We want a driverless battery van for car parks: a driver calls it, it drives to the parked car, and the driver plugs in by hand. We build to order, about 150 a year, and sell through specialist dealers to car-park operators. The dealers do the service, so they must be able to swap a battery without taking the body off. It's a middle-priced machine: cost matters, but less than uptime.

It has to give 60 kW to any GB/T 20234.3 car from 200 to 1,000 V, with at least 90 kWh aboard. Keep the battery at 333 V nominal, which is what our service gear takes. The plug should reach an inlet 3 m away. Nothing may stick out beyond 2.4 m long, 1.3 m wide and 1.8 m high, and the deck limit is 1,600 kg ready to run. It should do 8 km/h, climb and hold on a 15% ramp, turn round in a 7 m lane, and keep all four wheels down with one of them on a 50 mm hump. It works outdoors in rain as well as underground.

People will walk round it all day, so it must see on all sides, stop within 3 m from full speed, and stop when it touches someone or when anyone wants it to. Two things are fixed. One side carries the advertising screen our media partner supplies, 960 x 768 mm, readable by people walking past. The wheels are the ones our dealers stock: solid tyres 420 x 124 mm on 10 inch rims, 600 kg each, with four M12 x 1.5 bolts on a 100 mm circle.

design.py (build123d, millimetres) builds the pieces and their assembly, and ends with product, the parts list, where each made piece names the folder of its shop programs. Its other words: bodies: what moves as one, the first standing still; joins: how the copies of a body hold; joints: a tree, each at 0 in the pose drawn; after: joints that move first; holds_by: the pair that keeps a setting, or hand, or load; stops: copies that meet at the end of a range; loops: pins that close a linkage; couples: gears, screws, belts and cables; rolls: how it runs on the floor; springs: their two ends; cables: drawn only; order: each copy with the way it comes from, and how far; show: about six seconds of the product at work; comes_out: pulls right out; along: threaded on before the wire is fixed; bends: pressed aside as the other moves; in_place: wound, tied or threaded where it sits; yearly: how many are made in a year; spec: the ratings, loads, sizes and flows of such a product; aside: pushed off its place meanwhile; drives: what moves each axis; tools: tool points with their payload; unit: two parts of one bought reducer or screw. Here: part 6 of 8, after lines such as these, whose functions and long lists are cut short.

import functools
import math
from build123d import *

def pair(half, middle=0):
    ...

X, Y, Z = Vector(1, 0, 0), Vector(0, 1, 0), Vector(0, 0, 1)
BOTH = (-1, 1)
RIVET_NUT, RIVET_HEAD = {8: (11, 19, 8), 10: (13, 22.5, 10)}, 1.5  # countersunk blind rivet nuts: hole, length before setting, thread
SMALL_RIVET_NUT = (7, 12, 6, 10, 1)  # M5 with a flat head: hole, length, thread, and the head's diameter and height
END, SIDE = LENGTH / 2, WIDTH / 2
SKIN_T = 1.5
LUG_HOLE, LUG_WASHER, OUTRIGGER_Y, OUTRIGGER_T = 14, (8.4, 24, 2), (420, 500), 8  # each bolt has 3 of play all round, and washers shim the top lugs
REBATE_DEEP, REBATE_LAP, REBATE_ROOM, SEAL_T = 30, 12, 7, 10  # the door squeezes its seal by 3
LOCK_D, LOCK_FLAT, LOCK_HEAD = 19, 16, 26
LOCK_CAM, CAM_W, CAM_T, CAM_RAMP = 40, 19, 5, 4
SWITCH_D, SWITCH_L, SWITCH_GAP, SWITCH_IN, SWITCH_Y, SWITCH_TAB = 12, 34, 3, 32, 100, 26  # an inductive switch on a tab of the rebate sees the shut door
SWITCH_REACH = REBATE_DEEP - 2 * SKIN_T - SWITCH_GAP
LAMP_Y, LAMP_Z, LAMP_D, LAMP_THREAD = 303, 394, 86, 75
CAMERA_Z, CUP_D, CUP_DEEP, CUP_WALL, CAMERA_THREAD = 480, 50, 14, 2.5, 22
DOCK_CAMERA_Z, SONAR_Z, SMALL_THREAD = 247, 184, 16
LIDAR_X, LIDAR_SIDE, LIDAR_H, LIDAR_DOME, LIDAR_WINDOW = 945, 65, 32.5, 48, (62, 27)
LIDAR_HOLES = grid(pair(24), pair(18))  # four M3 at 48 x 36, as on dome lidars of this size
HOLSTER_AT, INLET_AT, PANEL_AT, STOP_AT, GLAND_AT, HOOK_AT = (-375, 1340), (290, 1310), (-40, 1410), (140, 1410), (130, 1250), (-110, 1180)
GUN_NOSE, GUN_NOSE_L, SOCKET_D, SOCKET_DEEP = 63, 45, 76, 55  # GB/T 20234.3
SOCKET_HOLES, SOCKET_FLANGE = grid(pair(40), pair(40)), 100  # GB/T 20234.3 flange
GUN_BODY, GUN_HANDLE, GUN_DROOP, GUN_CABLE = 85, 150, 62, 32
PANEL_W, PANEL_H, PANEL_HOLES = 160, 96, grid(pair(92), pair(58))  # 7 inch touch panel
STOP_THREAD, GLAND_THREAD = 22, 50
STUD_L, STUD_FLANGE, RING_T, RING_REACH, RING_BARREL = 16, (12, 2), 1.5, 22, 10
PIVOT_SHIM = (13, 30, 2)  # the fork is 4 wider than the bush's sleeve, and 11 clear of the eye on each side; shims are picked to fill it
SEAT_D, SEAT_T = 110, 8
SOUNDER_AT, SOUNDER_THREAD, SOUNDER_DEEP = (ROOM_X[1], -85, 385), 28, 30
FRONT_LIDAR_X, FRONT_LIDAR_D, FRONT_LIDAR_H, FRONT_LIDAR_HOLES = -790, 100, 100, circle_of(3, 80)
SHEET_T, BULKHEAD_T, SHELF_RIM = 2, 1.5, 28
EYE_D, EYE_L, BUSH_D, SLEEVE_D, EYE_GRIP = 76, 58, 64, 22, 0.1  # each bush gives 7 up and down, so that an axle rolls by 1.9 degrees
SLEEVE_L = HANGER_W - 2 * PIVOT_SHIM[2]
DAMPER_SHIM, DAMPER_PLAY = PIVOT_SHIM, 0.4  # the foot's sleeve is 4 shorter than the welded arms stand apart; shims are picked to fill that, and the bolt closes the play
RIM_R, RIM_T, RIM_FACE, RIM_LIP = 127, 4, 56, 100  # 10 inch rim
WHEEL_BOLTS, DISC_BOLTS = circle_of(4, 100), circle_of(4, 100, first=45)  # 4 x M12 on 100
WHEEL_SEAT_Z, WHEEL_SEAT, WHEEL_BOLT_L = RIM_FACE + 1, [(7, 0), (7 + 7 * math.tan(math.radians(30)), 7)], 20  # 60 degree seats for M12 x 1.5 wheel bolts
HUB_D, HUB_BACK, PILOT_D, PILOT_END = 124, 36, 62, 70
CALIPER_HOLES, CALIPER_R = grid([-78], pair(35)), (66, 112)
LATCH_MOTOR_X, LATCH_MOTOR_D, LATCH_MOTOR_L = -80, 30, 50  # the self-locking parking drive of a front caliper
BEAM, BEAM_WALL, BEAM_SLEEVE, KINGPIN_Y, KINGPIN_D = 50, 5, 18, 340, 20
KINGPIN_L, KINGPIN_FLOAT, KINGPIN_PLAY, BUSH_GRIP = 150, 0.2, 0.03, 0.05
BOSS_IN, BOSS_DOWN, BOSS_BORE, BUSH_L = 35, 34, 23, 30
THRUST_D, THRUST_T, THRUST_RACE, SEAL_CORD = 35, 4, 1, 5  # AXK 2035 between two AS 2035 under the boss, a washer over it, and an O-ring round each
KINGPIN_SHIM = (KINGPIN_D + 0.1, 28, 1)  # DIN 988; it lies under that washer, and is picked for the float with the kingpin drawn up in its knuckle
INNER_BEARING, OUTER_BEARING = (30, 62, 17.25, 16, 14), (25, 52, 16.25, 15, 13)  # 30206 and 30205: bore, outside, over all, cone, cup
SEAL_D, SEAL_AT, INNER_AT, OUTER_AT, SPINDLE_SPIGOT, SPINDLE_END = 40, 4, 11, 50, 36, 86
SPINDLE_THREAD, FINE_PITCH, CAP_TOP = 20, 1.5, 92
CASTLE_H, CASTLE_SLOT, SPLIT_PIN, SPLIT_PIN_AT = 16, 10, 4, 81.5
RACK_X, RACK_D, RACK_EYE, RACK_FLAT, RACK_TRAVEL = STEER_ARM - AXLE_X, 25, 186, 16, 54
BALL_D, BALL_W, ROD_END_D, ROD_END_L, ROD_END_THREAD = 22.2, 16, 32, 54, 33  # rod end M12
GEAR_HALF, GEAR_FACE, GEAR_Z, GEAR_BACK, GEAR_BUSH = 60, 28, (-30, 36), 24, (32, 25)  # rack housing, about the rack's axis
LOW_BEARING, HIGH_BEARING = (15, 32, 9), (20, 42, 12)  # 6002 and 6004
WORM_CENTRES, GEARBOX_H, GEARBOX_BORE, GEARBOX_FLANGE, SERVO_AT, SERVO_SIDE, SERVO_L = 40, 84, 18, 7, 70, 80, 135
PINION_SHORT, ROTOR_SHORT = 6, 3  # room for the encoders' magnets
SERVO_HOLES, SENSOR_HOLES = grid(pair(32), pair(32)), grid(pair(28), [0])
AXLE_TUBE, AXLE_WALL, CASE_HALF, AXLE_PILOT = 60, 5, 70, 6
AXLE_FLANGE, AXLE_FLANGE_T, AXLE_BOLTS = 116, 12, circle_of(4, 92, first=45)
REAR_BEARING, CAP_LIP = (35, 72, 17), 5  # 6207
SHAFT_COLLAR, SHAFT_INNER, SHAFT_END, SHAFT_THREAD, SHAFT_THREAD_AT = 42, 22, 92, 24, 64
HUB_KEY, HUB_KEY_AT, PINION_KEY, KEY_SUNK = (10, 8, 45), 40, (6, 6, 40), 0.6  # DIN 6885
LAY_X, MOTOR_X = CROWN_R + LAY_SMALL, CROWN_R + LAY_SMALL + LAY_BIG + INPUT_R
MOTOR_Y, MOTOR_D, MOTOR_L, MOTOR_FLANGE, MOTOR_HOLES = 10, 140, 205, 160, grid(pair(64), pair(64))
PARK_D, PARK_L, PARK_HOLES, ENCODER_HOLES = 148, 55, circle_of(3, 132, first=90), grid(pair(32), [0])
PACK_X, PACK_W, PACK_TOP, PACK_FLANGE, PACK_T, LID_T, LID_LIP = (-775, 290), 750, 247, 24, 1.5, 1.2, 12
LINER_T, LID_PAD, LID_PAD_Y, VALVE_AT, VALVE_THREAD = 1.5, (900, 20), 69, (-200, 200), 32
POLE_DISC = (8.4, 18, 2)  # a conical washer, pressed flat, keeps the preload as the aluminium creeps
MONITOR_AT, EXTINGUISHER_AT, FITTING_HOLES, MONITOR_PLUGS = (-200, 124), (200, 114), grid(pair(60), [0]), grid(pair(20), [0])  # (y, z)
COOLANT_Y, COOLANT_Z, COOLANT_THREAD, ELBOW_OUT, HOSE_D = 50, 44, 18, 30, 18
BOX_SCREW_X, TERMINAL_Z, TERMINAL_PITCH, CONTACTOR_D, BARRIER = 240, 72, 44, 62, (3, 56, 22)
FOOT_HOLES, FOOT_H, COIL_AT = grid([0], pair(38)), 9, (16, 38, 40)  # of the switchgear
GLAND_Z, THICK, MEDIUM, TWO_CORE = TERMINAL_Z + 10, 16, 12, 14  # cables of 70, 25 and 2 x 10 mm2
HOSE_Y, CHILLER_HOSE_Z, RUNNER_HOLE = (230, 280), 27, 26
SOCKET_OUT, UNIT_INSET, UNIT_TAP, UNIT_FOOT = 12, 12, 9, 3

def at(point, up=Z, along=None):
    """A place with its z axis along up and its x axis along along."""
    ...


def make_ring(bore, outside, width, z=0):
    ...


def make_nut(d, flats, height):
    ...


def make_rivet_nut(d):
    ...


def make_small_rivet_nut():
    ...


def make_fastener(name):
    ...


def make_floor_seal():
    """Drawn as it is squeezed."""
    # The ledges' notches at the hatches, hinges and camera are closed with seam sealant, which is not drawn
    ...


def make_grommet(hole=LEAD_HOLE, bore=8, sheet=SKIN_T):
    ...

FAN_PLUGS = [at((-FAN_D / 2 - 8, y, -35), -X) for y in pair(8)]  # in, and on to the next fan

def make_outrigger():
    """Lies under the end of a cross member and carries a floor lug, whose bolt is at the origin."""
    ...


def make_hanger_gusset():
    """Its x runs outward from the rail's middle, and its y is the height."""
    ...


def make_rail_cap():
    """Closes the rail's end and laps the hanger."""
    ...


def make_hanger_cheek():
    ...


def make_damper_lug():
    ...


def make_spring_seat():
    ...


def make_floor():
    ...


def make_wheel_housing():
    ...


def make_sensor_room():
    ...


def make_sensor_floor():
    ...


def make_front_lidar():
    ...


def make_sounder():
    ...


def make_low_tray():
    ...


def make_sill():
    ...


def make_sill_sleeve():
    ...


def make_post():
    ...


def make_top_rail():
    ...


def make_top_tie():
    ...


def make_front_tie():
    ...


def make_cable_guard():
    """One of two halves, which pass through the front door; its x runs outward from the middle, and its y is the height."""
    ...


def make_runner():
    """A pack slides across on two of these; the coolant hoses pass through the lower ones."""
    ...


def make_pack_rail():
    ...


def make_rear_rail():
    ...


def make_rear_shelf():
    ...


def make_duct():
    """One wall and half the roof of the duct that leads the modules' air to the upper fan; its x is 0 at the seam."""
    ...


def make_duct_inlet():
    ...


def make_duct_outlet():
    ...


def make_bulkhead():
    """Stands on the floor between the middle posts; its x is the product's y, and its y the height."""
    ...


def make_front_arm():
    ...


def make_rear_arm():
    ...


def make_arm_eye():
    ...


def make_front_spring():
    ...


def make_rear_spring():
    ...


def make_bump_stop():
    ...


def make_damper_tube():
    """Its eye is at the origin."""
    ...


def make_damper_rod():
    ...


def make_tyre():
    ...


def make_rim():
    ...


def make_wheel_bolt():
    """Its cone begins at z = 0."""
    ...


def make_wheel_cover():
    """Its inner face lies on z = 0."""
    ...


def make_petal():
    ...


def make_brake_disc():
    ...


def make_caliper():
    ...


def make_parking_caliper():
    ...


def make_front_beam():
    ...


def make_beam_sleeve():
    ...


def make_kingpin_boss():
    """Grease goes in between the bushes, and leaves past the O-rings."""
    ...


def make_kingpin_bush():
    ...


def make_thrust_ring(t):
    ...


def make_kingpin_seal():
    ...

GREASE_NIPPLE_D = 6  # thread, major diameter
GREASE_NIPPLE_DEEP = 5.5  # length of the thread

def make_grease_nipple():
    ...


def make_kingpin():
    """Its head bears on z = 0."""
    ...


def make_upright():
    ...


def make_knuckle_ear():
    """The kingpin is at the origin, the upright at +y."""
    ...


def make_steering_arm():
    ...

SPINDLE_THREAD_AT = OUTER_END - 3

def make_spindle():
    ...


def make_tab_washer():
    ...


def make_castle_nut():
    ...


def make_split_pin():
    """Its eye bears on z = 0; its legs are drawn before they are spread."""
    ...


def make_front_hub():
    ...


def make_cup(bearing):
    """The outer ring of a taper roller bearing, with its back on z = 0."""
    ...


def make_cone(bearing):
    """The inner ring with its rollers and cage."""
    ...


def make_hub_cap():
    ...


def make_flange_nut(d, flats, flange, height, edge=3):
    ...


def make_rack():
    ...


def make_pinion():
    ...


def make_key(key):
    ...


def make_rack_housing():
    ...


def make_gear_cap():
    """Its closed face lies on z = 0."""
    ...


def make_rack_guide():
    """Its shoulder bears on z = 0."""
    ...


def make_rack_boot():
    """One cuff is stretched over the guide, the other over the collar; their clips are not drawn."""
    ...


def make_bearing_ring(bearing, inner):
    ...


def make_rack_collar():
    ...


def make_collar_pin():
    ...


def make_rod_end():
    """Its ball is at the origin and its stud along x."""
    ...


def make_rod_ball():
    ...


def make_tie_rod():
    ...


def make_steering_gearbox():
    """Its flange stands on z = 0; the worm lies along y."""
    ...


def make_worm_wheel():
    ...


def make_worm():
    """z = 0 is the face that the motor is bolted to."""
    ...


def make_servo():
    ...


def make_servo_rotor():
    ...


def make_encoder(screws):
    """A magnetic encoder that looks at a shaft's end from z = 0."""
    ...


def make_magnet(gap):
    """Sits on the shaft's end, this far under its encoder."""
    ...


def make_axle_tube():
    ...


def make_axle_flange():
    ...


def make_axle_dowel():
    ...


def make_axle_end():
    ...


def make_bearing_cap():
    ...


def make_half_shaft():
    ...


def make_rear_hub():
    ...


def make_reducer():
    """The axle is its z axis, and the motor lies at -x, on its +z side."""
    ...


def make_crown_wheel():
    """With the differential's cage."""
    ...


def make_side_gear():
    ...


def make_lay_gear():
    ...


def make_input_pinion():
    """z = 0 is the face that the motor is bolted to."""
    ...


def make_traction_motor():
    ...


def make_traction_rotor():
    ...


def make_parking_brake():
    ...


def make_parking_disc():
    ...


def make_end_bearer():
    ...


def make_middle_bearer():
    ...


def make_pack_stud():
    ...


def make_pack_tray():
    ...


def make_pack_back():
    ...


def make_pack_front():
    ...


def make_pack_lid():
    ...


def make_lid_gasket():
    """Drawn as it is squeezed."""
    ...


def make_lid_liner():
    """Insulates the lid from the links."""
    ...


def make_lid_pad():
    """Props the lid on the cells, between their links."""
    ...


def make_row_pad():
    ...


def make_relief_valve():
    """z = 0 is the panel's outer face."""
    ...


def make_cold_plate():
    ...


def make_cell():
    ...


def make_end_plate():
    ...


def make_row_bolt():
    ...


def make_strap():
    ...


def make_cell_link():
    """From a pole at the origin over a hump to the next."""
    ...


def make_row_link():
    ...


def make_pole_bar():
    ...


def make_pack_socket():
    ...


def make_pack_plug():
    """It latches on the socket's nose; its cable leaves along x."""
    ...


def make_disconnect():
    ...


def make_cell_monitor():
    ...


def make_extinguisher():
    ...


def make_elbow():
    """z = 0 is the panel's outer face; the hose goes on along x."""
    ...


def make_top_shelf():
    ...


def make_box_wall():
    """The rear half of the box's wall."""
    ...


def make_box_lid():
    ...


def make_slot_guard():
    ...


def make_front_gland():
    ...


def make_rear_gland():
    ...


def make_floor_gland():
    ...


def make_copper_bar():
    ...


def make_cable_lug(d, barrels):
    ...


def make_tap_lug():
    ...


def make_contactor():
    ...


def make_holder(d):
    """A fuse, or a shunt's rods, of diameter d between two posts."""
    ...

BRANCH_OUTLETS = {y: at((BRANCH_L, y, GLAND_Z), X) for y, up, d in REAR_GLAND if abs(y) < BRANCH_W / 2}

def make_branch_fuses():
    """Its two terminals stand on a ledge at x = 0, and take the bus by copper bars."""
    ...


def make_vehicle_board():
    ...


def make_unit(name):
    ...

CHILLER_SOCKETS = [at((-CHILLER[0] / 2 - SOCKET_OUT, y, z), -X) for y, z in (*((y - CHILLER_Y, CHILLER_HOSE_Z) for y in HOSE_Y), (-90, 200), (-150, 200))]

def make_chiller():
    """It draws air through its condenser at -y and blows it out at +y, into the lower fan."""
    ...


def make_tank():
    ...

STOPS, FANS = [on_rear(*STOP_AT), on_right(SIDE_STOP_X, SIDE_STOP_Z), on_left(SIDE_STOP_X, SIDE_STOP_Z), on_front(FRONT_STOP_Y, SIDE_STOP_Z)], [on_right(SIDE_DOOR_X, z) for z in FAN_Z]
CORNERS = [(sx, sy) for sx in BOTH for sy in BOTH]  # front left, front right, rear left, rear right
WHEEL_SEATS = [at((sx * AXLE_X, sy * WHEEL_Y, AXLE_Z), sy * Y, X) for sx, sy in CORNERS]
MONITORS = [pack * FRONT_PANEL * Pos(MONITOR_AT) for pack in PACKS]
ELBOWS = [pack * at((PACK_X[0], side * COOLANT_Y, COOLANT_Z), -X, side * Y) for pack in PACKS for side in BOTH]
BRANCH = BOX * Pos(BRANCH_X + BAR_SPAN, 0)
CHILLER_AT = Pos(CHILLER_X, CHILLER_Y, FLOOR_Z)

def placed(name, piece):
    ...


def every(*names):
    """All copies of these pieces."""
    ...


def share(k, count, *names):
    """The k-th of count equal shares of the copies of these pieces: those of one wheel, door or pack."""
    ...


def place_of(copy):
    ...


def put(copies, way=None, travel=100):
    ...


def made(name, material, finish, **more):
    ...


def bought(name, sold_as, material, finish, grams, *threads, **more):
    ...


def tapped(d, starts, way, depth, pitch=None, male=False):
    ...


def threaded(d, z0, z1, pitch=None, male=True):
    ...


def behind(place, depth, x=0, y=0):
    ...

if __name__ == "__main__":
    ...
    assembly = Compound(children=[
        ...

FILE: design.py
        *placed("Hanger cheek", make_hanger_cheek()),  # Hanger cheek
        *placed("Hanger gusset", make_hanger_gusset()),  # Hanger gusset
        *placed("Rail cap", make_rail_cap()),  # Rail cap
        *placed("Damper lug", make_damper_lug()),  # Damper lug
        *placed("Upper seat", make_spring_seat()),  # Upper seat
        *placed("Floor", make_floor()),  # Floor
        *placed("Floor seal", make_floor_seal()),  # Floor seal
        *placed("Wheel housing", make_wheel_housing()),  # Wheel housing
        *placed("Sensor room", make_sensor_room()),  # Sensor room
        *placed("Sensor floor", make_sensor_floor()),  # Sensor floor
        *placed("Bay screw", make_fastener("Bay screw")),  # Bay screw
        *placed("Bay nut", make_fastener("Bay nut")),  # Bay nut
        *placed("Sounder", make_sounder()),  # Sounder
        *placed("Sounder nut", make_ring(SOUNDER_THREAD, 36, 6)),  # Sounder nut
        *placed("Front lidar", make_front_lidar()),  # Front lidar
        *placed("Front lidar screw", make_fastener("Front lidar screw")),  # Front lidar screw
        *placed("Low tray", make_low_tray()),  # Low tray
        *placed("Tray screw", make_fastener("Tray screw")),  # Tray screw
        *placed("Frame nut M8", make_rivet_nut(8)),  # Frame nut M8
        *placed("Frame nut M10", make_rivet_nut(10)),  # Frame nut M10
        *placed("Cage nut M8", make_rivet_nut(8)),  # Cage nut M8
        *placed("Cage nut M10", make_rivet_nut(10)),  # Cage nut M10
        *placed("Sill", make_sill()),  # Sill
        *placed("Sill sleeve", make_sill_sleeve()),  # Sill sleeve
        *placed("Post", make_post()),  # Post
        *placed("Top rail", make_top_rail()),  # Top rail
        *placed("Top tie", make_top_tie()),  # Top tie
        *placed("Pack rail", make_pack_rail()),  # Pack rail
        *placed("Rear rail", make_rear_rail()),  # Rear rail
        *placed("Rear shelf", make_rear_shelf()),  # Rear shelf
        *placed("Runner", make_runner()),  # Runner
        *placed("Hose grommet", make_grommet(RUNNER_HOLE, HOSE_D + 1, SHEET_T)),  # Hose grommet
        *placed("Duct", make_duct()),  # Duct
        *placed("Duct inlet", make_duct_inlet()),  # Duct inlet
        *placed("Duct outlet", make_duct_outlet()),  # Duct outlet
        *placed("Bulkhead", make_bulkhead()),  # Bulkhead
        *placed("Front tie", make_front_tie()),  # Front tie
        *placed("Cable guard", make_cable_guard()),  # Cable guard
        *placed("Guard nut", make_small_rivet_nut()),  # Guard nut
        *placed("Guard screw", make_fastener("Guard screw")),  # Guard screw
        *placed("Cage bolt", make_fastener("Cage bolt")),  # Cage bolt
        *placed("Lug screw", make_fastener("Lug screw")),  # Lug screw
        *placed("Top lug screw", make_fastener("Top lug screw")),  # Top lug screw
        *placed("Lug washer", make_ring(*LUG_WASHER)),  # Lug washer
        *placed("Lug shim", make_ring(*LUG_WASHER)),  # Lug shim
        *placed("Lug nut", make_nut(8, 14, 6.5)),  # Lug nut
        *placed("Outrigger", make_outrigger()),  # Outrigger
        *placed("Front arm", make_front_arm()),  # Front arm
        *placed("Rear arm", make_rear_arm()),  # Rear arm
        *placed("Arm eye", make_arm_eye()),  # Arm eye
        *placed("Arm bush", make_ring(SLEEVE_D + 0.1, BUSH_D, EYE_L - 2, 1 - EYE_L / 2)),  # Arm bush
        *placed("Arm bush sleeve", make_ring(12.2, SLEEVE_D, SLEEVE_L, -SLEEVE_L / 2)),  # Arm bush sleeve
        *placed("Pivot shim", make_ring(*PIVOT_SHIM)),  # Pivot shim
        *placed("Pivot bolt", make_fastener("Pivot bolt")),  # Pivot bolt
        *placed("Pivot nut", make_fastener("Pivot nut")),  # Pivot nut
        *placed("Lower seat", make_spring_seat()),  # Lower seat
        *placed("Front spring", make_front_spring()),  # Front spring
        *placed("Rear spring", make_rear_spring()),  # Rear spring
        *placed("Lower stop", make_bump_stop()),  # Lower stop
        *placed("Upper stop", make_bump_stop()),  # Upper stop
        *placed("Damper tube", make_damper_tube()),  # Damper tube
        *placed("Damper rod", make_damper_rod()),  # Damper rod
        *placed("Damper shim", make_ring(*DAMPER_SHIM)),  # Damper shim
        *placed("Damper foot bolt", make_fastener("Damper foot bolt")),  # Damper foot bolt
        *placed("Damper foot nut", make_fastener("Damper foot nut")),  # Damper foot nut
        *placed("Damper top bolt", make_fastener("Damper top bolt")),  # Damper top bolt
        *placed("Damper top nut", make_fastener("Damper top nut")),  # Damper top nut
        *placed("Tyre", make_tyre()),  # Tyre
        *placed("Rim", make_rim()),  # Rim
        *placed("Brake disc", make_brake_disc()),  # Brake disc
        *placed("Caliper", make_caliper()),  # Caliper
        *placed("Parking caliper", make_parking_caliper()),  # Parking caliper
        *placed("Wheel cover", make_wheel_cover()),  # Wheel cover
        *placed("Petal", make_petal()),  # Petal
        *placed("Wheel bolt", make_wheel_bolt()),  # Wheel bolt
        *placed("Disc screw", make_fastener("Disc screw")),  # Disc screw
        *placed("Front caliper bolt", make_fastener("Front caliper bolt")),  # Front caliper bolt
        *placed("Rear caliper bolt", make_fastener("Rear caliper bolt")),  # Rear caliper bolt
        *placed("Front beam", make_front_beam()),  # Front beam
        *placed("Kingpin boss", make_kingpin_boss()),  # Kingpin boss
        *placed("Kingpin bush", make_kingpin_bush()),  # Kingpin bush
        *placed("Thrust bearing", make_thrust_ring(THRUST_T - THRUST_RACE)),  # Thrust bearing
        *placed("Thrust race", make_thrust_ring(THRUST_RACE)),  # Thrust race
        *placed("Kingpin shim", make_ring(*KINGPIN_SHIM)),  # Kingpin shim
        *placed("Thrust washer", make_thrust_ring(THRUST_T - KINGPIN_SHIM[2])),  # Thrust washer
        *placed("Kingpin seal", make_kingpin_seal()),  # Kingpin seal
        *placed("Grease nipple", make_grease_nipple()),  # Grease nipple
        *placed("Kingpin", make_kingpin()),  # Kingpin
        *placed("Kingpin nut", make_fastener("Kingpin nut")),  # Kingpin nut
        *placed("Upright", make_upright()),  # Upright
        *placed("Spindle", make_spindle()),  # Spindle
        *placed("Knuckle ear", make_knuckle_ear()),  # Knuckle ear
        *placed("Steering arm", make_steering_arm()),  # Steering arm
        *placed("Front hub", make_front_hub()),  # Front hub
        *placed("Hub seal", make_ring(SEAL_D, INNER_BEARING[1], 6, SEAL_AT)),  # Hub seal
        *placed("Hub cap", make_hub_cap()),  # Hub cap
        *placed("Inner cup", make_cup(INNER_BEARING)),  # Inner cup
        *placed("Inner cone", make_cone(INNER_BEARING)),  # Inner cone
        *placed("Outer cup", make_cup(OUTER_BEARING)),  # Outer cup
        *placed("Outer cone", make_cone(OUTER_BEARING)),  # Outer cone
        *placed("Spindle nut", make_castle_nut()),  # Spindle nut
        *placed("Tab washer", make_tab_washer()),  # Tab washer
        *placed("Split pin", make_split_pin()),  # Split pin
        *placed("Rack housing", make_rack_housing()),  # Rack housing
        *placed("Rack", make_rack()),  # Rack
        *placed("Pinion", make_pinion()),  # Pinion
        *placed("Rack bush", make_ring(RACK_D + 0.02, GEAR_BUSH[0] + BUSH_GRIP, GEAR_BUSH[1])),  # Rack bush
        *placed("Rack guide", make_rack_guide()),  # Rack guide
        *placed("Rack boot", make_rack_boot()),  # Rack boot
        *placed("Rack collar", make_rack_collar()),  # Rack collar
        *placed("Collar pin", make_collar_pin()),  # Collar pin
        *placed("Low bearing outer", make_bearing_ring(LOW_BEARING, inner=False)),  # Low bearing outer
        *placed("Low bearing inner", make_bearing_ring(LOW_BEARING, inner=True)),  # Low bearing inner
        *placed("High bearing outer", make_bearing_ring(HIGH_BEARING, inner=False)),  # High bearing outer
        *placed("High bearing inner", make_bearing_ring(HIGH_BEARING, inner=True)),  # High bearing inner
        *placed("Gear cap", make_gear_cap()),  # Gear cap
        *placed("Pinion key", make_key(PINION_KEY)),  # Pinion key
        *placed("Beam sleeve", make_beam_sleeve()),  # Beam sleeve
        *placed("Gear bolt", make_fastener("Gear bolt")),  # Gear bolt
        *placed("Steering gearbox", make_steering_gearbox()),  # Steering gearbox
        *placed("Worm wheel", make_worm_wheel()),  # Worm wheel
        *placed("Worm", make_worm()),  # Worm
        *placed("Servo", make_servo()),  # Servo
        *placed("Servo rotor", make_servo_rotor()),  # Servo rotor
        *placed("Gearbox screw", make_fastener("Gearbox screw")),  # Gearbox screw
        *placed("Servo screw", make_fastener("Servo screw")),  # Servo screw
        *placed("Angle sensor", make_encoder(SENSOR_HOLES)),  # Angle sensor
        *placed("Sensor magnet", make_magnet(PINION_SHORT)),  # Sensor magnet
        *placed("Sensor screw", make_fastener("Sensor screw")),  # Sensor screw
        *placed("Tie rod", make_tie_rod()),  # Tie rod
        *placed("Rod end", make_rod_end()),  # Rod end
        *placed("Rod ball", make_rod_ball()),  # Rod ball
        *placed("Jam nut", make_fastener("Jam nut")),  # Jam nut
        *placed("Ball bolt", make_fastener("Ball bolt")),  # Ball bolt
        *placed("Ball nut", make_fastener("Ball nut")),  # Ball nut
        *placed("Reducer", make_reducer()),  # Reducer
        *placed("Crown wheel", make_crown_wheel()),  # Crown wheel
        *placed("Lay gear", make_lay_gear()),  # Lay gear
        *placed("Input pinion", make_input_pinion()),  # Input pinion
        *placed("Side gear", make_side_gear()),  # Side gear
        *placed("Axle tube", make_axle_tube()),  # Axle tube
        *placed("Axle flange", make_axle_flange()),  # Axle flange
        *placed("Axle end", make_axle_end()),  # Axle end
        *placed("Bearing cap", make_bearing_cap()),  # Bearing cap
        *placed("Axle bolt", make_fastener("Axle bolt")),  # Axle bolt
        *placed("Axle dowel", make_axle_dowel()),  # Axle dowel
        *placed("Cap screw", make_fastener("Cap screw")),  # Cap screw
        *placed("Rear bearing outer", make_bearing_ring(REAR_BEARING, inner=False)),  # Rear bearing outer
        *placed("Rear bearing inner", make_bearing_ring(REAR_BEARING, inner=True)),  # Rear bearing inner
        *placed("Half shaft", make_half_shaft()),  # Half shaft
        *placed("Rear hub", make_rear_hub()),  # Rear hub
        *placed("Hub key", make_key(HUB_KEY)),  # Hub key
        *placed("Hub nut", make_flange_nut(SHAFT_THREAD, 36, 48, 18)),  # Hub nut
        *placed("Traction motor", make_traction_motor()),  # Traction motor
        *placed("Traction rotor", make_traction_rotor()),  # Traction rotor
        *placed("Parking brake", make_parking_brake()),  # Parking brake
        *placed("Parking disc", make_parking_disc()),  # Parking disc
        *placed("Motor screw", make_fastener("Motor screw")),  # Motor screw
        *placed("Park screw", make_fastener("Park screw")),  # Park screw
        *placed("Motor encoder", make_encoder(ENCODER_HOLES)),  # Motor encoder
        *placed("Encoder magnet", make_magnet(ROTOR_SHORT)),  # Encoder magnet
        *placed("Encoder screw", make_fastener("Encoder screw")),  # Encoder screw
        *placed("Pack tray", make_pack_tray()),  # Pack tray
        *placed("Pack lid", make_pack_lid()),  # Pack lid
        *placed("Lid liner", make_lid_liner()),  # Lid liner
        *placed("Lid pad", make_lid_pad()),  # Lid pad
        *placed("Lid gasket", make_lid_gasket()),  # Lid gasket
        *placed("Row pad", make_row_pad()),  # Row pad
        *placed("Relief valve", make_relief_valve()),  # Relief valve
        *placed("Valve nut", make_nut(VALVE_THREAD, 38, 5)),  # Valve nut
        *placed("Cold plate", make_cold_plate()),  # Cold plate
        *placed("End bearer", make_end_bearer()),  # End bearer
        *placed("Middle bearer", make_middle_bearer()),  # Middle bearer
        *placed("Pack front", make_pack_front()),  # Pack front
        *placed("Pack back", make_pack_back()),  # Pack back
        *placed("Cell", make_cell()),  # Cell
        *placed("End plate", make_end_plate()),  # End plate
        *placed("Strap", make_strap()),  # Strap
        *placed("Cell link", make_cell_link()),  # Cell link
        *placed("Row link", make_row_link()),  # Row link
        *placed("Row bolt", make_row_bolt()),  # Row bolt
        *placed("Pole bar", make_pole_bar()),  # Pole bar
        *placed("Pole washer", make_ring(*LUG_WASHER)),  # Pole washer
        *placed("Pole disc", make_ring(*POLE_DISC)),  # Pole disc
        *placed("Pole screw", make_fastener("Pole screw")),  # Pole screw
        *placed("Pack socket", make_pack_socket()),  # Pack socket
        *placed("Pack plug", make_pack_plug()),  # Pack plug
        *placed("Disconnect", make_disconnect()),  # Disconnect
        *placed("Cell monitor", make_cell_monitor()),  # Cell monitor
        *placed("Extinguisher", make_extinguisher()),  # Extinguisher
        *placed("Elbow", make_elbow()),  # Elbow
        *placed("Fitting screw", make_fastener("Fitting screw")),  # Fitting screw
        *placed("Lid nut", make_fastener("Lid nut")),  # Lid nut
        *placed("Lid screw", make_fastener("Lid screw")),  # Lid screw
        *placed("Pack bolt", make_fastener("Pack bolt")),  # Pack bolt
        *placed("Pack stud", make_pack_stud()),  # Pack stud
        *placed("Stud bolt", make_fastener("Stud bolt")),  # Stud bolt
        *placed("Top shelf", make_top_shelf()),  # Top shelf
        *placed("Shelf bolt", make_fastener("Shelf bolt")),  # Shelf bolt
        *placed("Box wall", make_box_wall()),  # Box wall
        *placed("Box lid", make_box_lid()),  # Box lid
        *placed("Box nut", make_fastener("Box nut")),  # Box nut
        *placed("Box screw", make_fastener("Box screw")),  # Box screw
        *placed("Front gland", make_front_gland()),  # Front gland
        *placed("Rear gland", make_rear_gland()),  # Rear gland
        *placed("Shunt", make_holder(14)),  # Shunt
        *placed("Main fuse", make_holder(38)),  # Main fuse
        *placed("Output fuse", make_holder(38)),  # Output fuse
        *placed("Branch fuses", make_branch_fuses()),  # Branch fuses
        *placed("Contactor", make_contactor()),  # Contactor
        *placed("Copper bar", make_copper_bar()),  # Copper bar
        *placed("Cable lug", make_cable_lug(THICK, [0])),  # Cable lug
        *placed("Twin lug", make_cable_lug(MEDIUM - 1, pair(8))),  # Twin lug
        *placed("Tap lug", make_tap_lug()),  # Tap lug
        *placed("Terminal screw", make_fastener("Terminal screw")),  # Terminal screw
        *placed("Switchgear screw", make_fastener("Switchgear screw")),  # Switchgear screw
        *placed("Shelf screw M4", make_fastener("Shelf screw M4")),  # Shelf screw M4
        *placed("Shelf screw M5", make_fastener("Shelf screw M5")),  # Shelf screw M5
        *placed("Shelf nut M4", make_fastener("Shelf nut M4")),  # Shelf nut M4
        *placed("Shelf nut M5", make_fastener("Shelf nut M5")),  # Shelf nut M5
        *placed("Vehicle board", make_vehicle_board()),  # Vehicle board
        *placed("Standoff", make_fastener("Standoff")),  # Standoff
        *placed("Board screw", make_fastener("Board screw")),  # Board screw
        *placed("Computer", make_unit("Computer")),  # Computer
        *placed("Router", make_unit("Router")),  # Router
        *placed("Screen player", make_unit("Screen player")),  # Screen player
        *placed("Battery master", make_unit("Battery master")),  # Battery master
        *placed("Charge controller", make_unit("Charge controller")),  # Charge controller
        *placed("Fuse block", make_unit("Fuse block")),  # Fuse block
        *placed("Precharge", make_unit("Precharge")),  # Precharge
        *placed("Insulation monitor", make_unit("Insulation monitor")),  # Insulation monitor
        *placed("Gun supply", make_unit("Gun supply")),  # Gun supply
        *placed("Safety controller", make_unit("Safety controller")),  # Safety controller
        *placed("Coil block", make_unit("Coil block")),  # Coil block
        *placed("Standby converter", make_unit("Standby converter")),  # Standby converter

        *placed("Screen relay", make_unit("Screen relay")),  # Screen relay
        *placed("Safety inputs", make_unit("Safety inputs")),  # Safety inputs
        *placed("Smoke detector", make_unit("Smoke detector")),  # Smoke detector
        *placed("Wall screw", make_fastener("Wall screw")),  # Wall screw
        *placed("Wall nut", make_fastener("Wall nut")),  # Wall nut
        *placed("Charge module", make_unit("Charge module")),  # Charge module
        *placed("Drive converter", make_unit("Drive converter")),  # Drive converter
        *placed("Traction controller", make_unit("Traction controller")),  # Traction controller
        *placed("Steering driver", make_unit("Steering driver")),  # Steering driver
        *placed("Control converter", make_unit("Control converter")),  # Control converter
        *placed("Buffer battery", make_unit("Buffer battery")),  # Buffer battery
        *placed("Isolator", make_unit("Isolator")),  # Isolator
        *placed("Brake unit", make_unit("Brake unit")),  # Brake unit
        *placed("Brake timer", make_unit("Brake timer")),  # Brake timer
        *placed("Jump socket", make_unit("Jump socket")),  # Jump socket
        *placed("Unit screw M4", make_fastener("Unit screw M4")),  # Unit screw M4
        *placed("Unit screw M5", make_fastener("Unit screw M5")),  # Unit screw M5
        *placed("Unit screw M6", make_fastener("Unit screw M6")),  # Unit screw M6
        *placed("Chiller", make_chiller()),  # Chiller
        *placed("Chiller screw", make_fastener("Chiller screw")),  # Chiller screw
        *placed("Chiller nut", make_fastener("Chiller nut")),  # Chiller nut
        *placed("Slot guard", make_slot_guard()),  # Slot guard
        *placed("Floor gland", make_floor_gland()),  # Floor gland
        *placed("Tank", make_tank()),  # Tank
        *placed("Tank screw", make_fastener("Tank screw")),  # Tank screw
        *placed("Tank nut", make_fastener("Tank nut")),  # Tank nut
        *placed("Module screw", make_fastener("Module screw")),  # Module screw
        *placed("Module nut", make_fastener("Module nut")),  # Module nut
    ])

DC01, S235, S355, C45 = "steel DC01", "mild steel S235", "structural steel S355", "steel C45"
WHITE, BLACK, GREY, ZINC = "#f1f3f6 paint", "#161618 paint", "#b4b8bc paint", "zinc steel"

SKINS, LEAVES, REBATES = every("Left skin", "Right skin"), every("Front door", "Side door", "Fan door", "Hatch"), every("Front rebate", "Side rebate", "Hatch rebate")
SEALS, DOOR_SKINS = every("Front seal", "Side seal", "Hatch seal"), [SKINS[k] for k in (0, 0, 1, 0, 1)]
EARTH_STUDS, EARTH_LUGS, EARTH_NUTS = every("Earth stud"), every("Earth lug"), every("Earth nut")
STIFFENERS = [every("Front stiffener"), ["Side stiffener-1"], ["Side stiffener-2"], [], []]
DOOR_FITTINGS = [[], ["Door mat-1"], every("Fan", "Fan nut", "Fan screw"), [], []]
CAM_LOCK, LAMP, DOME_LIDAR = "cam lock 19 x 30 with a head of 26, keyed alike", "LED projector lamp 3.5 inch with light ring, 24 V 10 W", "dome lidar 360 x 59 deg, 65 x 65 x 60, 24 V 7 W"
LED_SCREEN, STOP_BUTTON, CABLE_GLAND = "outdoor LED screen P3 with a front flange, 960 x 768, 24 V 300 W", "emergency stop button 22 mm, 40 mm head, 2 NC", "brass cable gland M50 x 1.5 with a two-screw strain relief clamp for 500 N and an earthing lock nut, cable 27 to 35 mm"
CHARGING_GUN, SOUNDER_UNIT = "DC charging gun GB/T 20234.3, 1000 V 250 A", "panel sounder M28 with three tones, 105 dB, IP67, 24 V 2 W"

RAILS, POSTS = every("Main rail"), every("Post")
CORNER_RAILS = RAILS * 2
BEARING_RAILS = [rail for k in range(2) for rail in share(k, 2, "Sill", "Pack rail")]


def rivet_nut(name, d):
    hole, length, thread = RIVET_NUT[d]
    return bought(name, f"blind rivet nut M{d}, countersunk head, wall 3.5 to 5.5", "zinc steel", ZINC, d - 1, threaded(d, -length, thread - length, male=False))

AXLES, SIDES = ["front axle", "front axle", "rear axle", "rear axle"], ["left", "right"]
ARM_PLATES, HUBS, OUTWARD = every("Front arm", "Rear arm"), every("Front hub", "Rear hub"), [sy * Y for sx, sy in CORNERS]
ON_AXLE = ("Arm eye", "Arm bush", "Lower seat", "Lower stop", "Damper shim", "Damper foot bolt", "Damper foot nut")
ON_WHEEL = ("Tyre", "Rim", "Brake disc", "Disc screw", "Wheel cover", "Petal", "Wheel bolt")
RUBBER_BUSH, DAMPER, ROAD_WHEEL = "voided rubber-metal trailing arm bush 12 x 64 x 56 with a sleeve of 76, 800 N/mm upright", "telescopic damper with a rebound buffer, 180 between rubber eyes, 8 kN s/m", "solid industrial tyre 420 x 124 on a 10 inch steel rim, 4 x 100 with cone seats, 600 kg"
SHIM = "hardened shim washer 13 x 30 x 2"
ANGLE_ENCODER, MOTOR_ENCODER = "absolute multi-turn magnetic encoder, CAN, 24 V", "magnetic motor encoder, sine and cosine, 5 V"
NEEDLE_THRUST = "needle thrust bearing AXK 2035 with two washers AS 2035, 20 x 35 x 4, 58 kN standing"
BEARING_6002, BEARING_6004 = "sealed ball bearing 6002-2RS, 15 x 32 x 9", "sealed ball bearing 6004-2RS, 20 x 42 x 12"
BEARING_30206, BEARING_30205, BEARING_6207 = "taper roller bearing 30206, 30 x 62 x 17.25", "taper roller bearing 30205, 25 x 52 x 16.25", "ball bearing 6207-2RS, 35 x 72 x 17"
ROD_END, WORM_BOX, SERVO_MOTOR = "male rod end with an M12 stud and a ball of bore 12", "worm gearbox size 40, 30:1, 45 N m, 68 N m peak, with output flange", "servo motor 48 V 750 W, 2.4 N m, 3000 rpm, with encoder"
AXLE_BOX, TRACTION, PARKING = "two-stage axle reducer 24:1 with differential, splines JIS D 2001 30 x 22 x 1.25, 1100 N m", "magnet traction motor 48 V 5 kW, 16 N m, 45 N m peak, 3000 rpm", "spring-applied brake 32 N m, 24 V 40 W, bore 20, with hand release"
STEEL, GROUND, BRONZE = "bearing steel 100Cr6", "ground steel", "bronze, brass-coloured"
HUB_THREADS = tapped(12, [(x, y, HUB_BACK) for x, y, z in WHEEL_BOLTS], Z, RIM_FACE - HUB_BACK, FINE_PITCH)
RELIEF_VALVE = "battery vent M32 x 1.5 with breather membrane, opens at 4 kPa, IP67"

UNIT_SCREWS = every("Unit screw M4", "Unit screw M5", "Unit screw M6")
CELL_ROWS = [share(k, 8, "Cell") for k in range(8)]


def from_the_sides(bolts, lift=45):
    return [{"put": bolts[k::2], "path": [Z * lift, side * Y * 100]} for k, side in enumerate(BOTH)]


def boxes_on(units):
    """Steps that stand these boxes on their sheet and screw them on from below."""
    level = units[0][1].position.Z - SHEET_T
    return put(every(*dict(units)), Z), put([screw for screw in UNIT_SCREWS if abs(place_of(screw).position.Z - level) < 1], -Z, 20)

HIGH_VOLTS, RED_LEAD, BLACK_LEAD, DATA, EARTH, HOSE = "#f07010 plastic", "#c02020 plastic", "black plastic", "#8c9094 plastic", "green-yellow plastic", "black rubber"
CHILLER_LEADS, BARBS = [CHILLER_AT * place for place in CHILLER_SOCKETS], [elbow * Pos(ELBOW_OUT, 0, ELBOW_OUT) for elbow in ELBOWS]
MONITOR_LEADS = [behind(monitor, SOCKET_OUT + PACK_T, x) for monitor in MONITORS for x, y, z in MONITOR_PLUGS]
UNIONS = [behind(seat, 10, 8 - CALIPER_R[1]) for seat in WHEEL_SEATS]
PARKING_PLUGS = [behind(seat, LATCH_MOTOR_L, LATCH_MOTOR_X) for seat in WHEEL_SEATS[:2]]
FAN_LEADS, FAN_CLIP = [fan * plug for fan in FANS for plug in FAN_PLUGS], at((850, 460, 1200), X)
OUTLETS, SHUNT_PLUG = {y: BRANCH * place for y, place in BRANCH_OUTLETS.items()}, Pos(0, 0, TERMINAL_Z - 13)
COIL_SOCKET, LIDAR_SOCKET = at(COIL_AT, Y), at((-LIDAR_SIDE / 2 - 8, 0, -14), -X)
SOCKET_BACK, GUN_CABLE_IN = SKIN_T + SOCKET_DEEP, 20
LOOP_R, LOOP_TOP = 130, HOOK_AT[1] + GUN_CABLE / 2 + 9
LOOP_LEFT, LOOP_RIGHT = pair(LOOP_R, HOOK_AT[0])
GUN_LOOPS = [["frame", point, way] for point, way in (
    ((1120, -385, 1085), -Z), ((1050, -378, 920), Vector(-2, 1, -4).normalized()), ((1014, -190, 660), Y),
    ((1014, LOOP_RIGHT, 870), Z), ((1014, LOOP_RIGHT, LOOP_TOP - LOOP_R), Z), ((1014, HOOK_AT[0], LOOP_TOP), -Y), ((1000, LOOP_LEFT, LOOP_TOP - LOOP_R), -Z),
    ((981, LOOP_LEFT, 850), -Z), ((981, HOOK_AT[0], 850 - LOOP_R), Y), ((981, LOOP_RIGHT, 850), Z), ((981, LOOP_RIGHT, LOOP_TOP - LOOP_R), Z), ((981, HOOK_AT[0], LOOP_TOP), -Y),
    ((964, LOOP_LEFT, LOOP_TOP - LOOP_R), -Z), ((948, LOOP_LEFT, 920), -Z), ((948, -55, 750), Y), ((1010, GLAND_AT[0], 930), Vector(1, 0, 2).normalized()), ((1095, GLAND_AT[0], 1120), Z),
    ((975, *GLAND_AT), -X), ((END - GUN_CABLE_IN, *GLAND_AT), -X))]

product = {
    "name": "Self-driving storage and charging robot",
    "yearly": 150,
    "pieces": {
        **made("Left skin", DC01, WHITE), **made("Right skin", DC01, WHITE), **made("Arch lip", DC01, WHITE), **made("Bay lip", DC01, WHITE),
        **made("Camera cup", S235, WHITE), **made("Floor lug", S235, WHITE), **made("Top lug", S235, WHITE),
        **made("Front ledge", DC01, WHITE), **made("Rear ledge", DC01, WHITE), **made("Side ledge", DC01, WHITE), **made("Left ledge", DC01, WHITE), **made("Right ledge", DC01, WHITE),
        **made("Hatch ledge", DC01, WHITE), **bought("Floor seal", "self-adhesive soft EPDM foam strip 8 x 6, 5.3 m", "foam", "black rubber", 35),
        **made("Skin rib", DC01, WHITE, folder="roof_rib"), **made("Hook channel", DC01, WHITE), **made("Gland channel", DC01, WHITE),
        **bought("Earth stud", "earthing weld stud M6 x 16 with a flange of 12", S235, "copper plated steel", 5, threaded(6, STUD_FLANGE[1], STUD_L)),
        **bought("Earth lug", "crimp ring lug M6", "copper", "tin", 7), **bought("Earth nut", "serrated flange nut M6, DIN 6923", "steel, class 8", ZINC, 4, threaded(6, 0, 6, male=False)),
        **made("Roof plate", DC01, WHITE), **made("Roof rim", DC01, WHITE), **made("Roof rib", DC01, WHITE),
        **bought("Roof seal", "self-adhesive EPDM foam strip 20 x 3, 5.7 m", "foam", "#d8dadc plastic", 45),
        **made("Front door", DC01, WHITE), **made("Side door", DC01, WHITE), **made("Hatch", DC01, WHITE),
        **made("Front rebate", DC01, WHITE), **made("Side rebate", DC01, WHITE), **made("Hatch rebate", DC01, WHITE),
        **made("Front stiffener", DC01, WHITE), **made("Side stiffener", DC01, WHITE),
        **bought("Front seal", "self-adhesive soft EPDM foam strip 12 x 10, 3.2 m", "foam", "black rubber", 50),
        **bought("Side seal", "self-adhesive soft EPDM foam strip 12 x 10, 2.8 m", "foam", "black rubber", 44),
        **bought("Hatch seal", "self-adhesive soft EPDM foam strip 12 x 10, 1.6 m", "foam", "black rubber", 25),
        **bought("Hinge washer", "acetal thrust washer 6.4 x 12 x 2.4", "acetal (POM)", "black plastic", 0.3),
        **bought("Hinge nut", "hexagon weld nut M8, DIN 929", S235, WHITE, 5, threaded(8, 0, 6.5, male=False)),
        **bought("Hinge pin", "hexagon screw with dog point M8 x 16, DIN 561", "steel 8.8", ZINC, 9, threaded(8, -8, 0)),
        **bought("Lock barrel", CAM_LOCK, "zinc die-cast", "chrome", 31, threaded(LOCK_D, -REBATE_DEEP, 0, 1)),
        **bought("Lock plug", CAM_LOCK, "zinc die-cast", "dark grey paint", 24, threaded(4, -REBATE_DEEP - CAM_T, 10 - REBATE_DEEP - CAM_T, male=False)),
        **bought("Lock cam", "ramped cam 40 x 19 x 5 for a cam lock", S235, ZINC, 28), **bought("Cam washer", "large washer M4", S235, ZINC, 1),
        **bought("Lock nut", CAM_LOCK, "zinc steel", ZINC, 3, threaded(LOCK_D, 0, 3, 1, male=False)),
        **bought("Door switch", "fail-safe inductive switch M12 x 34, range 4, PL d, 24 V 0.3 W", "brass", "nickel", 20, threaded(SWITCH_D, SWITCH_REACH - SWITCH_L, SWITCH_REACH, 1)),
        **bought("Switch nut", "thin nut M12 x 1", "brass", "nickel", 4, threaded(SWITCH_D, 0, 4, 1, male=False)), **made("Switch bracket", DC01, WHITE),
        **made("Bezel", "aluminium 5052-H32", "#0c0c0e paint"), **made("Screen pane", "acrylic", "clear"),
        **bought("Screen case", LED_SCREEN, "aluminium", "dark grey paint", 9000), **bought("Bezel nut", "hexagon weld nut M8, DIN 929", S235, WHITE, 5, threaded(8, 0, 6.5, male=False)),
        **bought("Screen face", LED_SCREEN, "LED modules", "#1244c0 plastic", 6000),
        **bought("Lamp housing", LAMP, "aluminium", BLACK, 170, threaded(LAMP_THREAD, -36, 0, 1.5)),
        **bought("Lamp ring", LAMP, "PC", "#f0b848 plastic", 8), **bought("Lamp lens", LAMP, "glass", "chrome", 35),
        **bought("Lamp nut", LAMP, "aluminium", BLACK, 28, threaded(LAMP_THREAD, 0, 8, 1.5, male=False)),
        **bought("Camera", "panel camera M22, 2 MP, 24 V 2 W", "aluminium", BLACK, 55, threaded(CAMERA_THREAD, -22, 0, 1)),
        **bought("Camera nut", "thin nut M22 x 1", "brass", "nickel", 8, threaded(CAMERA_THREAD, 0, 5, 1, male=False)),
        **bought("Docking camera", "wedge camera M16, 24 V 1 W", "ABS", "black plastic", 20, threaded(SMALL_THREAD, -18, 0, 1)),
        **bought("Sonar", "ultrasonic sensor M16, 5 V 0.1 W", "PBT", "black plastic", 15, threaded(SMALL_THREAD, -22, 0, 1)),
        **bought("Sensor nut", "thin nut M16 x 1", "brass", "nickel", 5, threaded(SMALL_THREAD, 0, 4, 1, male=False)),
        **bought("Front strip", "self-adhesive ribbon safety switch 14 x 4 x 472, two leads, IP67", "rubber EPDM", "black rubber", 40), **made("Corner trim", "rubber EPDM", "black rubber"),
        **bought("Corner pad", "self-adhesive switching safety edge 23 x 12 x 128 with end caps, two leads, IP67", "rubber EPDM", "black rubber", 35),
        **made("Bracket wall", DC01, WHITE), **made("Bracket top", DC01, WHITE), **made("Bracket bottom", DC01, WHITE), **made("Bracket foot", S235, WHITE),
        **bought("Grommet", "rubber grommet for a hole of 14 in sheet of 1.5, bore 8", "rubber EPDM", "black rubber", 1, flexible=True),
        **bought("Hose grommet", "rubber grommet for a hole of 26 in sheet of 2, bore 19", "rubber EPDM", "black rubber", 3, flexible=True),
        **made("Lidar spacer", "aluminium 6061-T6", "aluminium"),
        **bought("Lidar body", DOME_LIDAR, "aluminium", "#3c3e42 paint", 205, *tapped(3, LIDAR_HOLES, -Z, 7)),
        **bought("Lidar collar", DOME_LIDAR, "aluminium", "aluminium", 30), **bought("Lidar dome", DOME_LIDAR, "PC", "#0c2038 plastic", 30),
        **bought("Holster", "gun holster GB/T 20234.3 with latch pocket, two-channel presence switch and brass inserts", "PA6", "black plastic", 200, *tapped(6, [(x, y, -SKIN_T) for x, y, z in SOCKET_HOLES], -Z, 8)),
        **bought("Gun latch", CHARGING_GUN, "stainless steel 304", "stainless steel", 45), **bought("Inlet cap", "sealing cap for a GB/T 20234.3 inlet, on a tether, IP55", "rubber EPDM", "black rubber", 70),
        **bought("Inlet", "DC inlet GB/T 20234.3, 1000 V 250 A, with brass inserts", "PA6", "black plastic", 700, *tapped(6, [(x, y, -SKIN_T) for x, y, z in SOCKET_HOLES], -Z, 8)),
        **bought("Gun", CHARGING_GUN, "PC", "#d8dadc plastic", 1400),
        **bought("Touch panel", "touch panel 7 inch with card reader and brass inserts, 24 V 8 W", "ABS", "black plastic", 600, *tapped(4, [(x, y, -SKIN_T) for x, y, z in PANEL_HOLES], -Z, 8.5)),
        **bought("Fan", "louvred exhaust fan 255 x 255 with inner guard and foam ring, IP54, 24 V 36 W, 790 m3/h", "PBT", "#d8dadc plastic", 1700),
        **bought("Grille", "louvred filter grille 323 x 323 with a G3 mat, IP54", "ASA", "#d8dadc plastic", 750), **bought("Door mat", "filter mat G3, 460 x 410 x 10", "foam", "#d8dadc plastic", 40),
        **made("Service panel", DC01, WHITE), **made("Fan door", DC01, WHITE),
        **bought("Antenna", "4G and satellite puck antenna with an M16 stud, IP67", "ASA", "black plastic", 120, threaded(SMALL_THREAD, -20, 0, 1)),
        **bought("Rear sonar", "ultrasonic sensor M16 with a tested switching output, field of 0.6 m, 24 V 0.5 W", "PBT", "black plastic", 15, threaded(SMALL_THREAD, -22, 0, 1)),
        **bought("Safety edge", "self-adhesive switching safety edge 30 x 30 x 640, two leads, IP67", "rubber EPDM", "black rubber", 300),
        **bought("Stop body", STOP_BUTTON, "PA6", "yellow plastic", 42, threaded(STOP_THREAD, -13, 0, 1.5)), **bought("Stop head", STOP_BUTTON, "PA6", "red plastic", 14),
        **bought("Stop nut", STOP_BUTTON, "PA6", "grey plastic", 4, threaded(STOP_THREAD, 0, 6, 1.5, male=False)),
        **bought("Gland", CABLE_GLAND, "brass", "nickel", 420, threaded(GLAND_THREAD, -15, 0, 1.5)),
        **bought("Gland nut", CABLE_GLAND, "brass", "nickel", 90, threaded(GLAND_THREAD, 0, 10, 1.5, male=False)),
        **made("Cable hook", S235, WHITE),
        **made("Main rail", S355, BLACK), **made("Cross member", S355, BLACK), **made("Hanger", S355, BLACK), **made("Hanger cheek", S355, BLACK), **made("Damper lug", S355, BLACK),
        **made("Hanger gusset", S355, BLACK), **made("Rail cap", S355, BLACK),
        **made("Outrigger", S355, BLACK), **bought("Lug nut", "hexagon weld nut M8, DIN 929", S235, WHITE, 5, threaded(8, 0, 6.5, male=False)),
        **{name: {"bought": "large washer 8.4 x 24 x 2, ISO 7093", "material": S235, "finish": ZINC, "grams": 6} for name in ("Lug washer", "Lug shim", "Pole washer")},
        **made("Upper seat", S355, BLACK, folder="spring_seat"), **made("Floor", S235, BLACK), **made("Wheel housing", DC01, BLACK),
        **made("Sensor room", DC01, BLACK), **made("Sensor floor", DC01, BLACK), **made("Low tray", DC01, BLACK),
        **bought("Front lidar", "outdoor safety laser scanner PL d, 100 x 100, protective field 4 m, two safe outputs and Ethernet, 24 V 11 W", "aluminium", "black plastic", 990, *tapped(4, FRONT_LIDAR_HOLES, Z, 8)),
        **bought("Sounder", SOUNDER_UNIT, "PA6", "black plastic", 45, threaded(SOUNDER_THREAD, -15, 0, 1.5)), **bought("Sounder nut", SOUNDER_UNIT, "PA6", "black plastic", 3, threaded(SOUNDER_THREAD, 0, 6, 1.5, male=False)),
        **rivet_nut("Frame nut M8", 8), **rivet_nut("Frame nut M10", 10), **rivet_nut("Cage nut M8", 8), **rivet_nut("Cage nut M10", 10),
        **made("Sill", S355, GREY), **made("Sill sleeve", S235, GREY), **made("Post", S235, GREY), **made("Top rail", S355, GREY), **made("Top tie", S235, GREY),
        **made("Pack rail", S355, GREY), **made("Rear rail", S235, GREY), **made("Rear shelf", DC01, GREY), **made("Bulkhead", DC01, GREY),
        **made("Front tie", S355, GREY), **made("Cable guard", "PC V0", "clear"),
        **bought("Guard nut", "blind rivet nut M5, flat head, wall 0.5 to 3", "zinc steel", ZINC, 2, threaded(5, -SMALL_RIVET_NUT[1], SMALL_RIVET_NUT[2] - SMALL_RIVET_NUT[1], male=False)),
        **made("Runner", S235, GREY), **made("Duct", DC01, GREY), **made("Duct inlet", DC01, GREY), **made("Duct outlet", DC01, GREY),
        **made("Front arm", S355, BLACK), **made("Rear arm", S355, BLACK), **made("Arm eye", S355, BLACK), **made("Lower seat", S355, BLACK, folder="spring_seat"),
        **made("Front spring", "spring steel", "#c0281e paint"), **made("Rear spring", "spring steel", "#3c64a0 paint"),
        **bought("Arm bush", RUBBER_BUSH, "steel shell with rubber", "black rubber", 300), **bought("Arm bush sleeve", RUBBER_BUSH, S235, ZINC, 158),
        **bought("Pivot shim", SHIM, C45, ZINC, 9), **bought("Damper shim", SHIM, C45, ZINC, 9),
        **bought("Lower stop", "hard rubber bump stop 75 x 51, 1000 N/mm, M10 stud", "rubber", "black rubber", 220, threaded(10, -SEAT_T, 0)),
        **bought("Upper stop", "hard rubber bump stop 75 x 51, 1000 N/mm, M10 stud", "rubber", "black rubber", 220, threaded(10, -SEAT_T, 0)),
        **bought("Damper tube", DAMPER, S235, "#e0b020 paint", 620), **bought("Damper rod", DAMPER, C45, "chrome", 300),
        **bought("Tyre", ROAD_WHEEL, "rubber NR", "black rubber", 10500), **bought("Rim", ROAD_WHEEL, S235, BLACK, 4200),
        **bought("Wheel bolt", "wheel bolt with a 60 degree cone, thread M12 fine 1.5, 20 long, class 10.9", "alloy steel 10.9", ZINC, 60, threaded(12, -WHEEL_BOLT_L, 0, FINE_PITCH)),
        **made("Wheel cover", "ASA", "#15161a plastic"), **made("Petal", "ASA", "#f1f3f6 plastic"), **made("Brake disc", "stainless steel 420", "stainless steel"),
        **bought("Caliper", "two-piston hydraulic brake caliper for a disc of 190 x 5", "aluminium", "#c0281e paint", 850, *tapped(10, CALIPER_HOLES, Z, 24)),
        **bought("Parking caliper", "hydraulic brake caliper with a self-locking electric parking drive and hand release, 24 V 60 W, 500 N m on a disc of 190 x 5", "aluminium", "#c0281e paint", 1350, *tapped(10, CALIPER_HOLES, Z, 24)),
        **made("Front beam", S355, BLACK), **made("Beam sleeve", S235, BLACK), **made("Kingpin boss", S355, BLACK, threads=tapped(GREASE_NIPPLE_D, [(BEAM / 2, 0, 0)], -X, (BEAM - BOSS_BORE) / 2)), **made("Upright", S355, BLACK), **made("Knuckle ear", S355, BLACK), **made("Steering arm", S355, BLACK),
        **made("Spindle", S355, BLACK, threads=[threaded(SPINDLE_THREAD, SPINDLE_THREAD_AT, SPINDLE_END, FINE_PITCH)]), **made("Front hub", C45, ZINC, threads=HUB_THREADS),
        **bought("Kingpin bush", "wrapped bronze bush with grease pockets 20 x 23 x 30, ISO 3547, 40 MPa moving", "phosphor bronze", BRONZE, 25),
        **bought("Thrust bearing", NEEDLE_THRUST, STEEL, GROUND, 10), **bought("Thrust race", NEEDLE_THRUST, STEEL, GROUND, 5),
        **bought("Kingpin shim", "shim ring 20 x 28 x 1, DIN 988, picked from 0.1 to 1.9 in steps of 0.1", C45, "steel", 2.3),
        **bought("Thrust washer", "bronze thrust washer 20 x 35 x 3", "phosphor bronze", BRONZE, 17), **bought("Kingpin seal", "O-ring 35 x 5, NBR 70", "rubber NBR", "black rubber", 3),
        **bought("Grease nipple", "grease nipple M6, DIN 71412 A, straight", "zinc steel", ZINC, 3.1, threaded(GREASE_NIPPLE_D, -GREASE_NIPPLE_DEEP, 0)),
        **bought("Kingpin", "ground shoulder bolt of 20 by 150 with an M16 thread", "alloy steel 12.9", "blackened steel", 470, threaded(16, -KINGPIN_L - 22, -KINGPIN_L)),
        **bought("Hub seal", "rotary shaft seal 40 x 62 x 6", "rubber", "black rubber", 27), **bought("Hub cap", "rubber-covered sealing cap for a bore of 52", "rubber NBR", "black rubber", 40),
        **bought("Inner cup", BEARING_30206, STEEL, GROUND, 76), **bought("Inner cone", BEARING_30206, STEEL, GROUND, 154),
        **bought("Outer cup", BEARING_30205, STEEL, GROUND, 50), **bought("Outer cone", BEARING_30205, STEEL, GROUND, 100),
        **bought("Spindle nut", "castle nut M20 x 1.5, DIN 937", "steel 8", ZINC, 48, threaded(SPINDLE_THREAD, 0, CASTLE_SLOT, FINE_PITCH, male=False)),
        **bought("Tab washer", "hardened spindle washer 20 x 36 x 3 with an inner tab", C45, "steel", 16), **bought("Split pin", "split pin 4 x 36, ISO 1234", S235, ZINC, 4),
        **made("Rack housing", "aluminium 6061-T6", "aluminium"), **made("Rack", C45, "steel"), **made("Pinion", "alloy steel 42CrMo4", "steel"), **made("Tie rod", C45, ZINC),
        **bought("Rack bush", "sintered bush 25 x 32 x 25", "sintered bronze", BRONZE, 52), **bought("Rack collar", "shaft collar 25 x 40 x 16 with a cross hole of 6, DIN 705 B", C45, "blackened steel", 93),
        **made("Rack guide", "free-cutting steel 11SMnPb30", ZINC), **bought("Rack boot", "steering rack boot with two clips, cuffs of 40, 35 to 150 long", "rubber CR", "black rubber", 55),
        **bought("Collar pin", "slotted spring pin ISO 8752 6 x 40, heavy duty, 26.04 kN", "spring steel", "blackened steel", 5.3),
        **bought("Low bearing outer", BEARING_6002, STEEL, GROUND, 20), **bought("Low bearing inner", BEARING_6002, STEEL, GROUND, 10),
        **bought("High bearing outer", BEARING_6004, STEEL, GROUND, 46), **bought("High bearing inner", BEARING_6004, STEEL, GROUND, 23),
        **bought("Gear cap", "rubber-covered sealing cap 24 x 4", "rubber NBR", "black rubber", 4),
        **bought("Pinion key", "parallel key 6 x 6 x 40, DIN 6885", C45, "steel", 11), **bought("Hub key", "parallel key 10 x 8 x 45, DIN 6885", C45, "steel", 27),
        **bought("Steering gearbox", WORM_BOX, "aluminium", "#3c64a0 paint", 1500,
                 *tapped(6, [(WORM_CENTRES + x, SERVO_AT, GEARBOX_H / 2 + y) for x, y, z in SERVO_HOLES], -Y, 10), *tapped(4, [(x, y, GEARBOX_H) for x, y, z in SENSOR_HOLES], -Z, 8)),
        **bought("Worm wheel", WORM_BOX, "phosphor bronze", BRONZE, 550), **bought("Worm", WORM_BOX, "case-hardening steel 16MnCr5", GROUND, 250),
        **bought("Servo", SERVO_MOTOR, "aluminium", BLACK, 2000), **bought("Servo rotor", SERVO_MOTOR, C45, GROUND, 700),
        **bought("Angle sensor", ANGLE_ENCODER, "aluminium", "aluminium", 90), **bought("Sensor magnet", ANGLE_ENCODER, "magnet", "nickel", 3),
        **bought("Motor encoder", MOTOR_ENCODER, "aluminium", "black plastic", 80), **bought("Encoder magnet", MOTOR_ENCODER, "magnet", "nickel", 2),
        **bought("Rod end", ROD_END, "zinc steel", ZINC, 59, *tapped(12, [(ROD_END_L, 0, 0)], -X, ROD_END_THREAD, male=True)), **bought("Rod ball", ROD_END, STEEL, "chrome", 26),
        **bought("Reducer", AXLE_BOX, "aluminium", BLACK, 7500, *tapped(8, [(x - MOTOR_X, y, MOTOR_Y) for x, y, z in MOTOR_HOLES], -Z, 16),
                 *[hole for end in BOTH for hole in tapped(10, [(x, y, end * CASE_HALF) for x, y, z in AXLE_BOLTS], -end * Z, 15)]),
        **bought("Crown wheel", AXLE_BOX, "case-hardening steel 16MnCr5", GROUND, 4200), **bought("Side gear", AXLE_BOX, "case-hardening steel 16MnCr5", GROUND, 480),
        **bought("Lay gear", AXLE_BOX, "case-hardening steel 16MnCr5", GROUND, 1500), **bought("Input pinion", AXLE_BOX, "case-hardening steel 16MnCr5", GROUND, 150),
        **made("Axle tube", S355, BLACK), **made("Axle flange", S355, BLACK), **made("Axle end", S355, BLACK), **made("Bearing cap", C45, ZINC),
        **made("Half shaft", "alloy steel 42CrMo4", "steel", threads=[threaded(SHAFT_THREAD, SHAFT_THREAD_AT, SHAFT_END, FINE_PITCH)]), **made("Rear hub", C45, ZINC, threads=HUB_THREADS),
        **bought("Rear bearing outer", BEARING_6207, STEEL, GROUND, 200), **bought("Rear bearing inner", BEARING_6207, STEEL, GROUND, 90),
        **bought("Axle dowel", "hardened dowel pin 12 m6 x 24, ISO 8734", STEEL, GROUND, 21),
        **bought("Hub nut", "flange lock nut M24 x 1.5 with nylon insert", "steel 10", ZINC, 110, threaded(SHAFT_THREAD, 0, 18, FINE_PITCH, male=False)),
        **bought("Traction motor", TRACTION, "aluminium", "aluminium", 14500, *tapped(8, [(x, y, MOTOR_L) for x, y, z in PARK_HOLES], -Z, 14)),
        **bought("Traction rotor", TRACTION, "electrical steel M270-35A", GROUND, 5200),
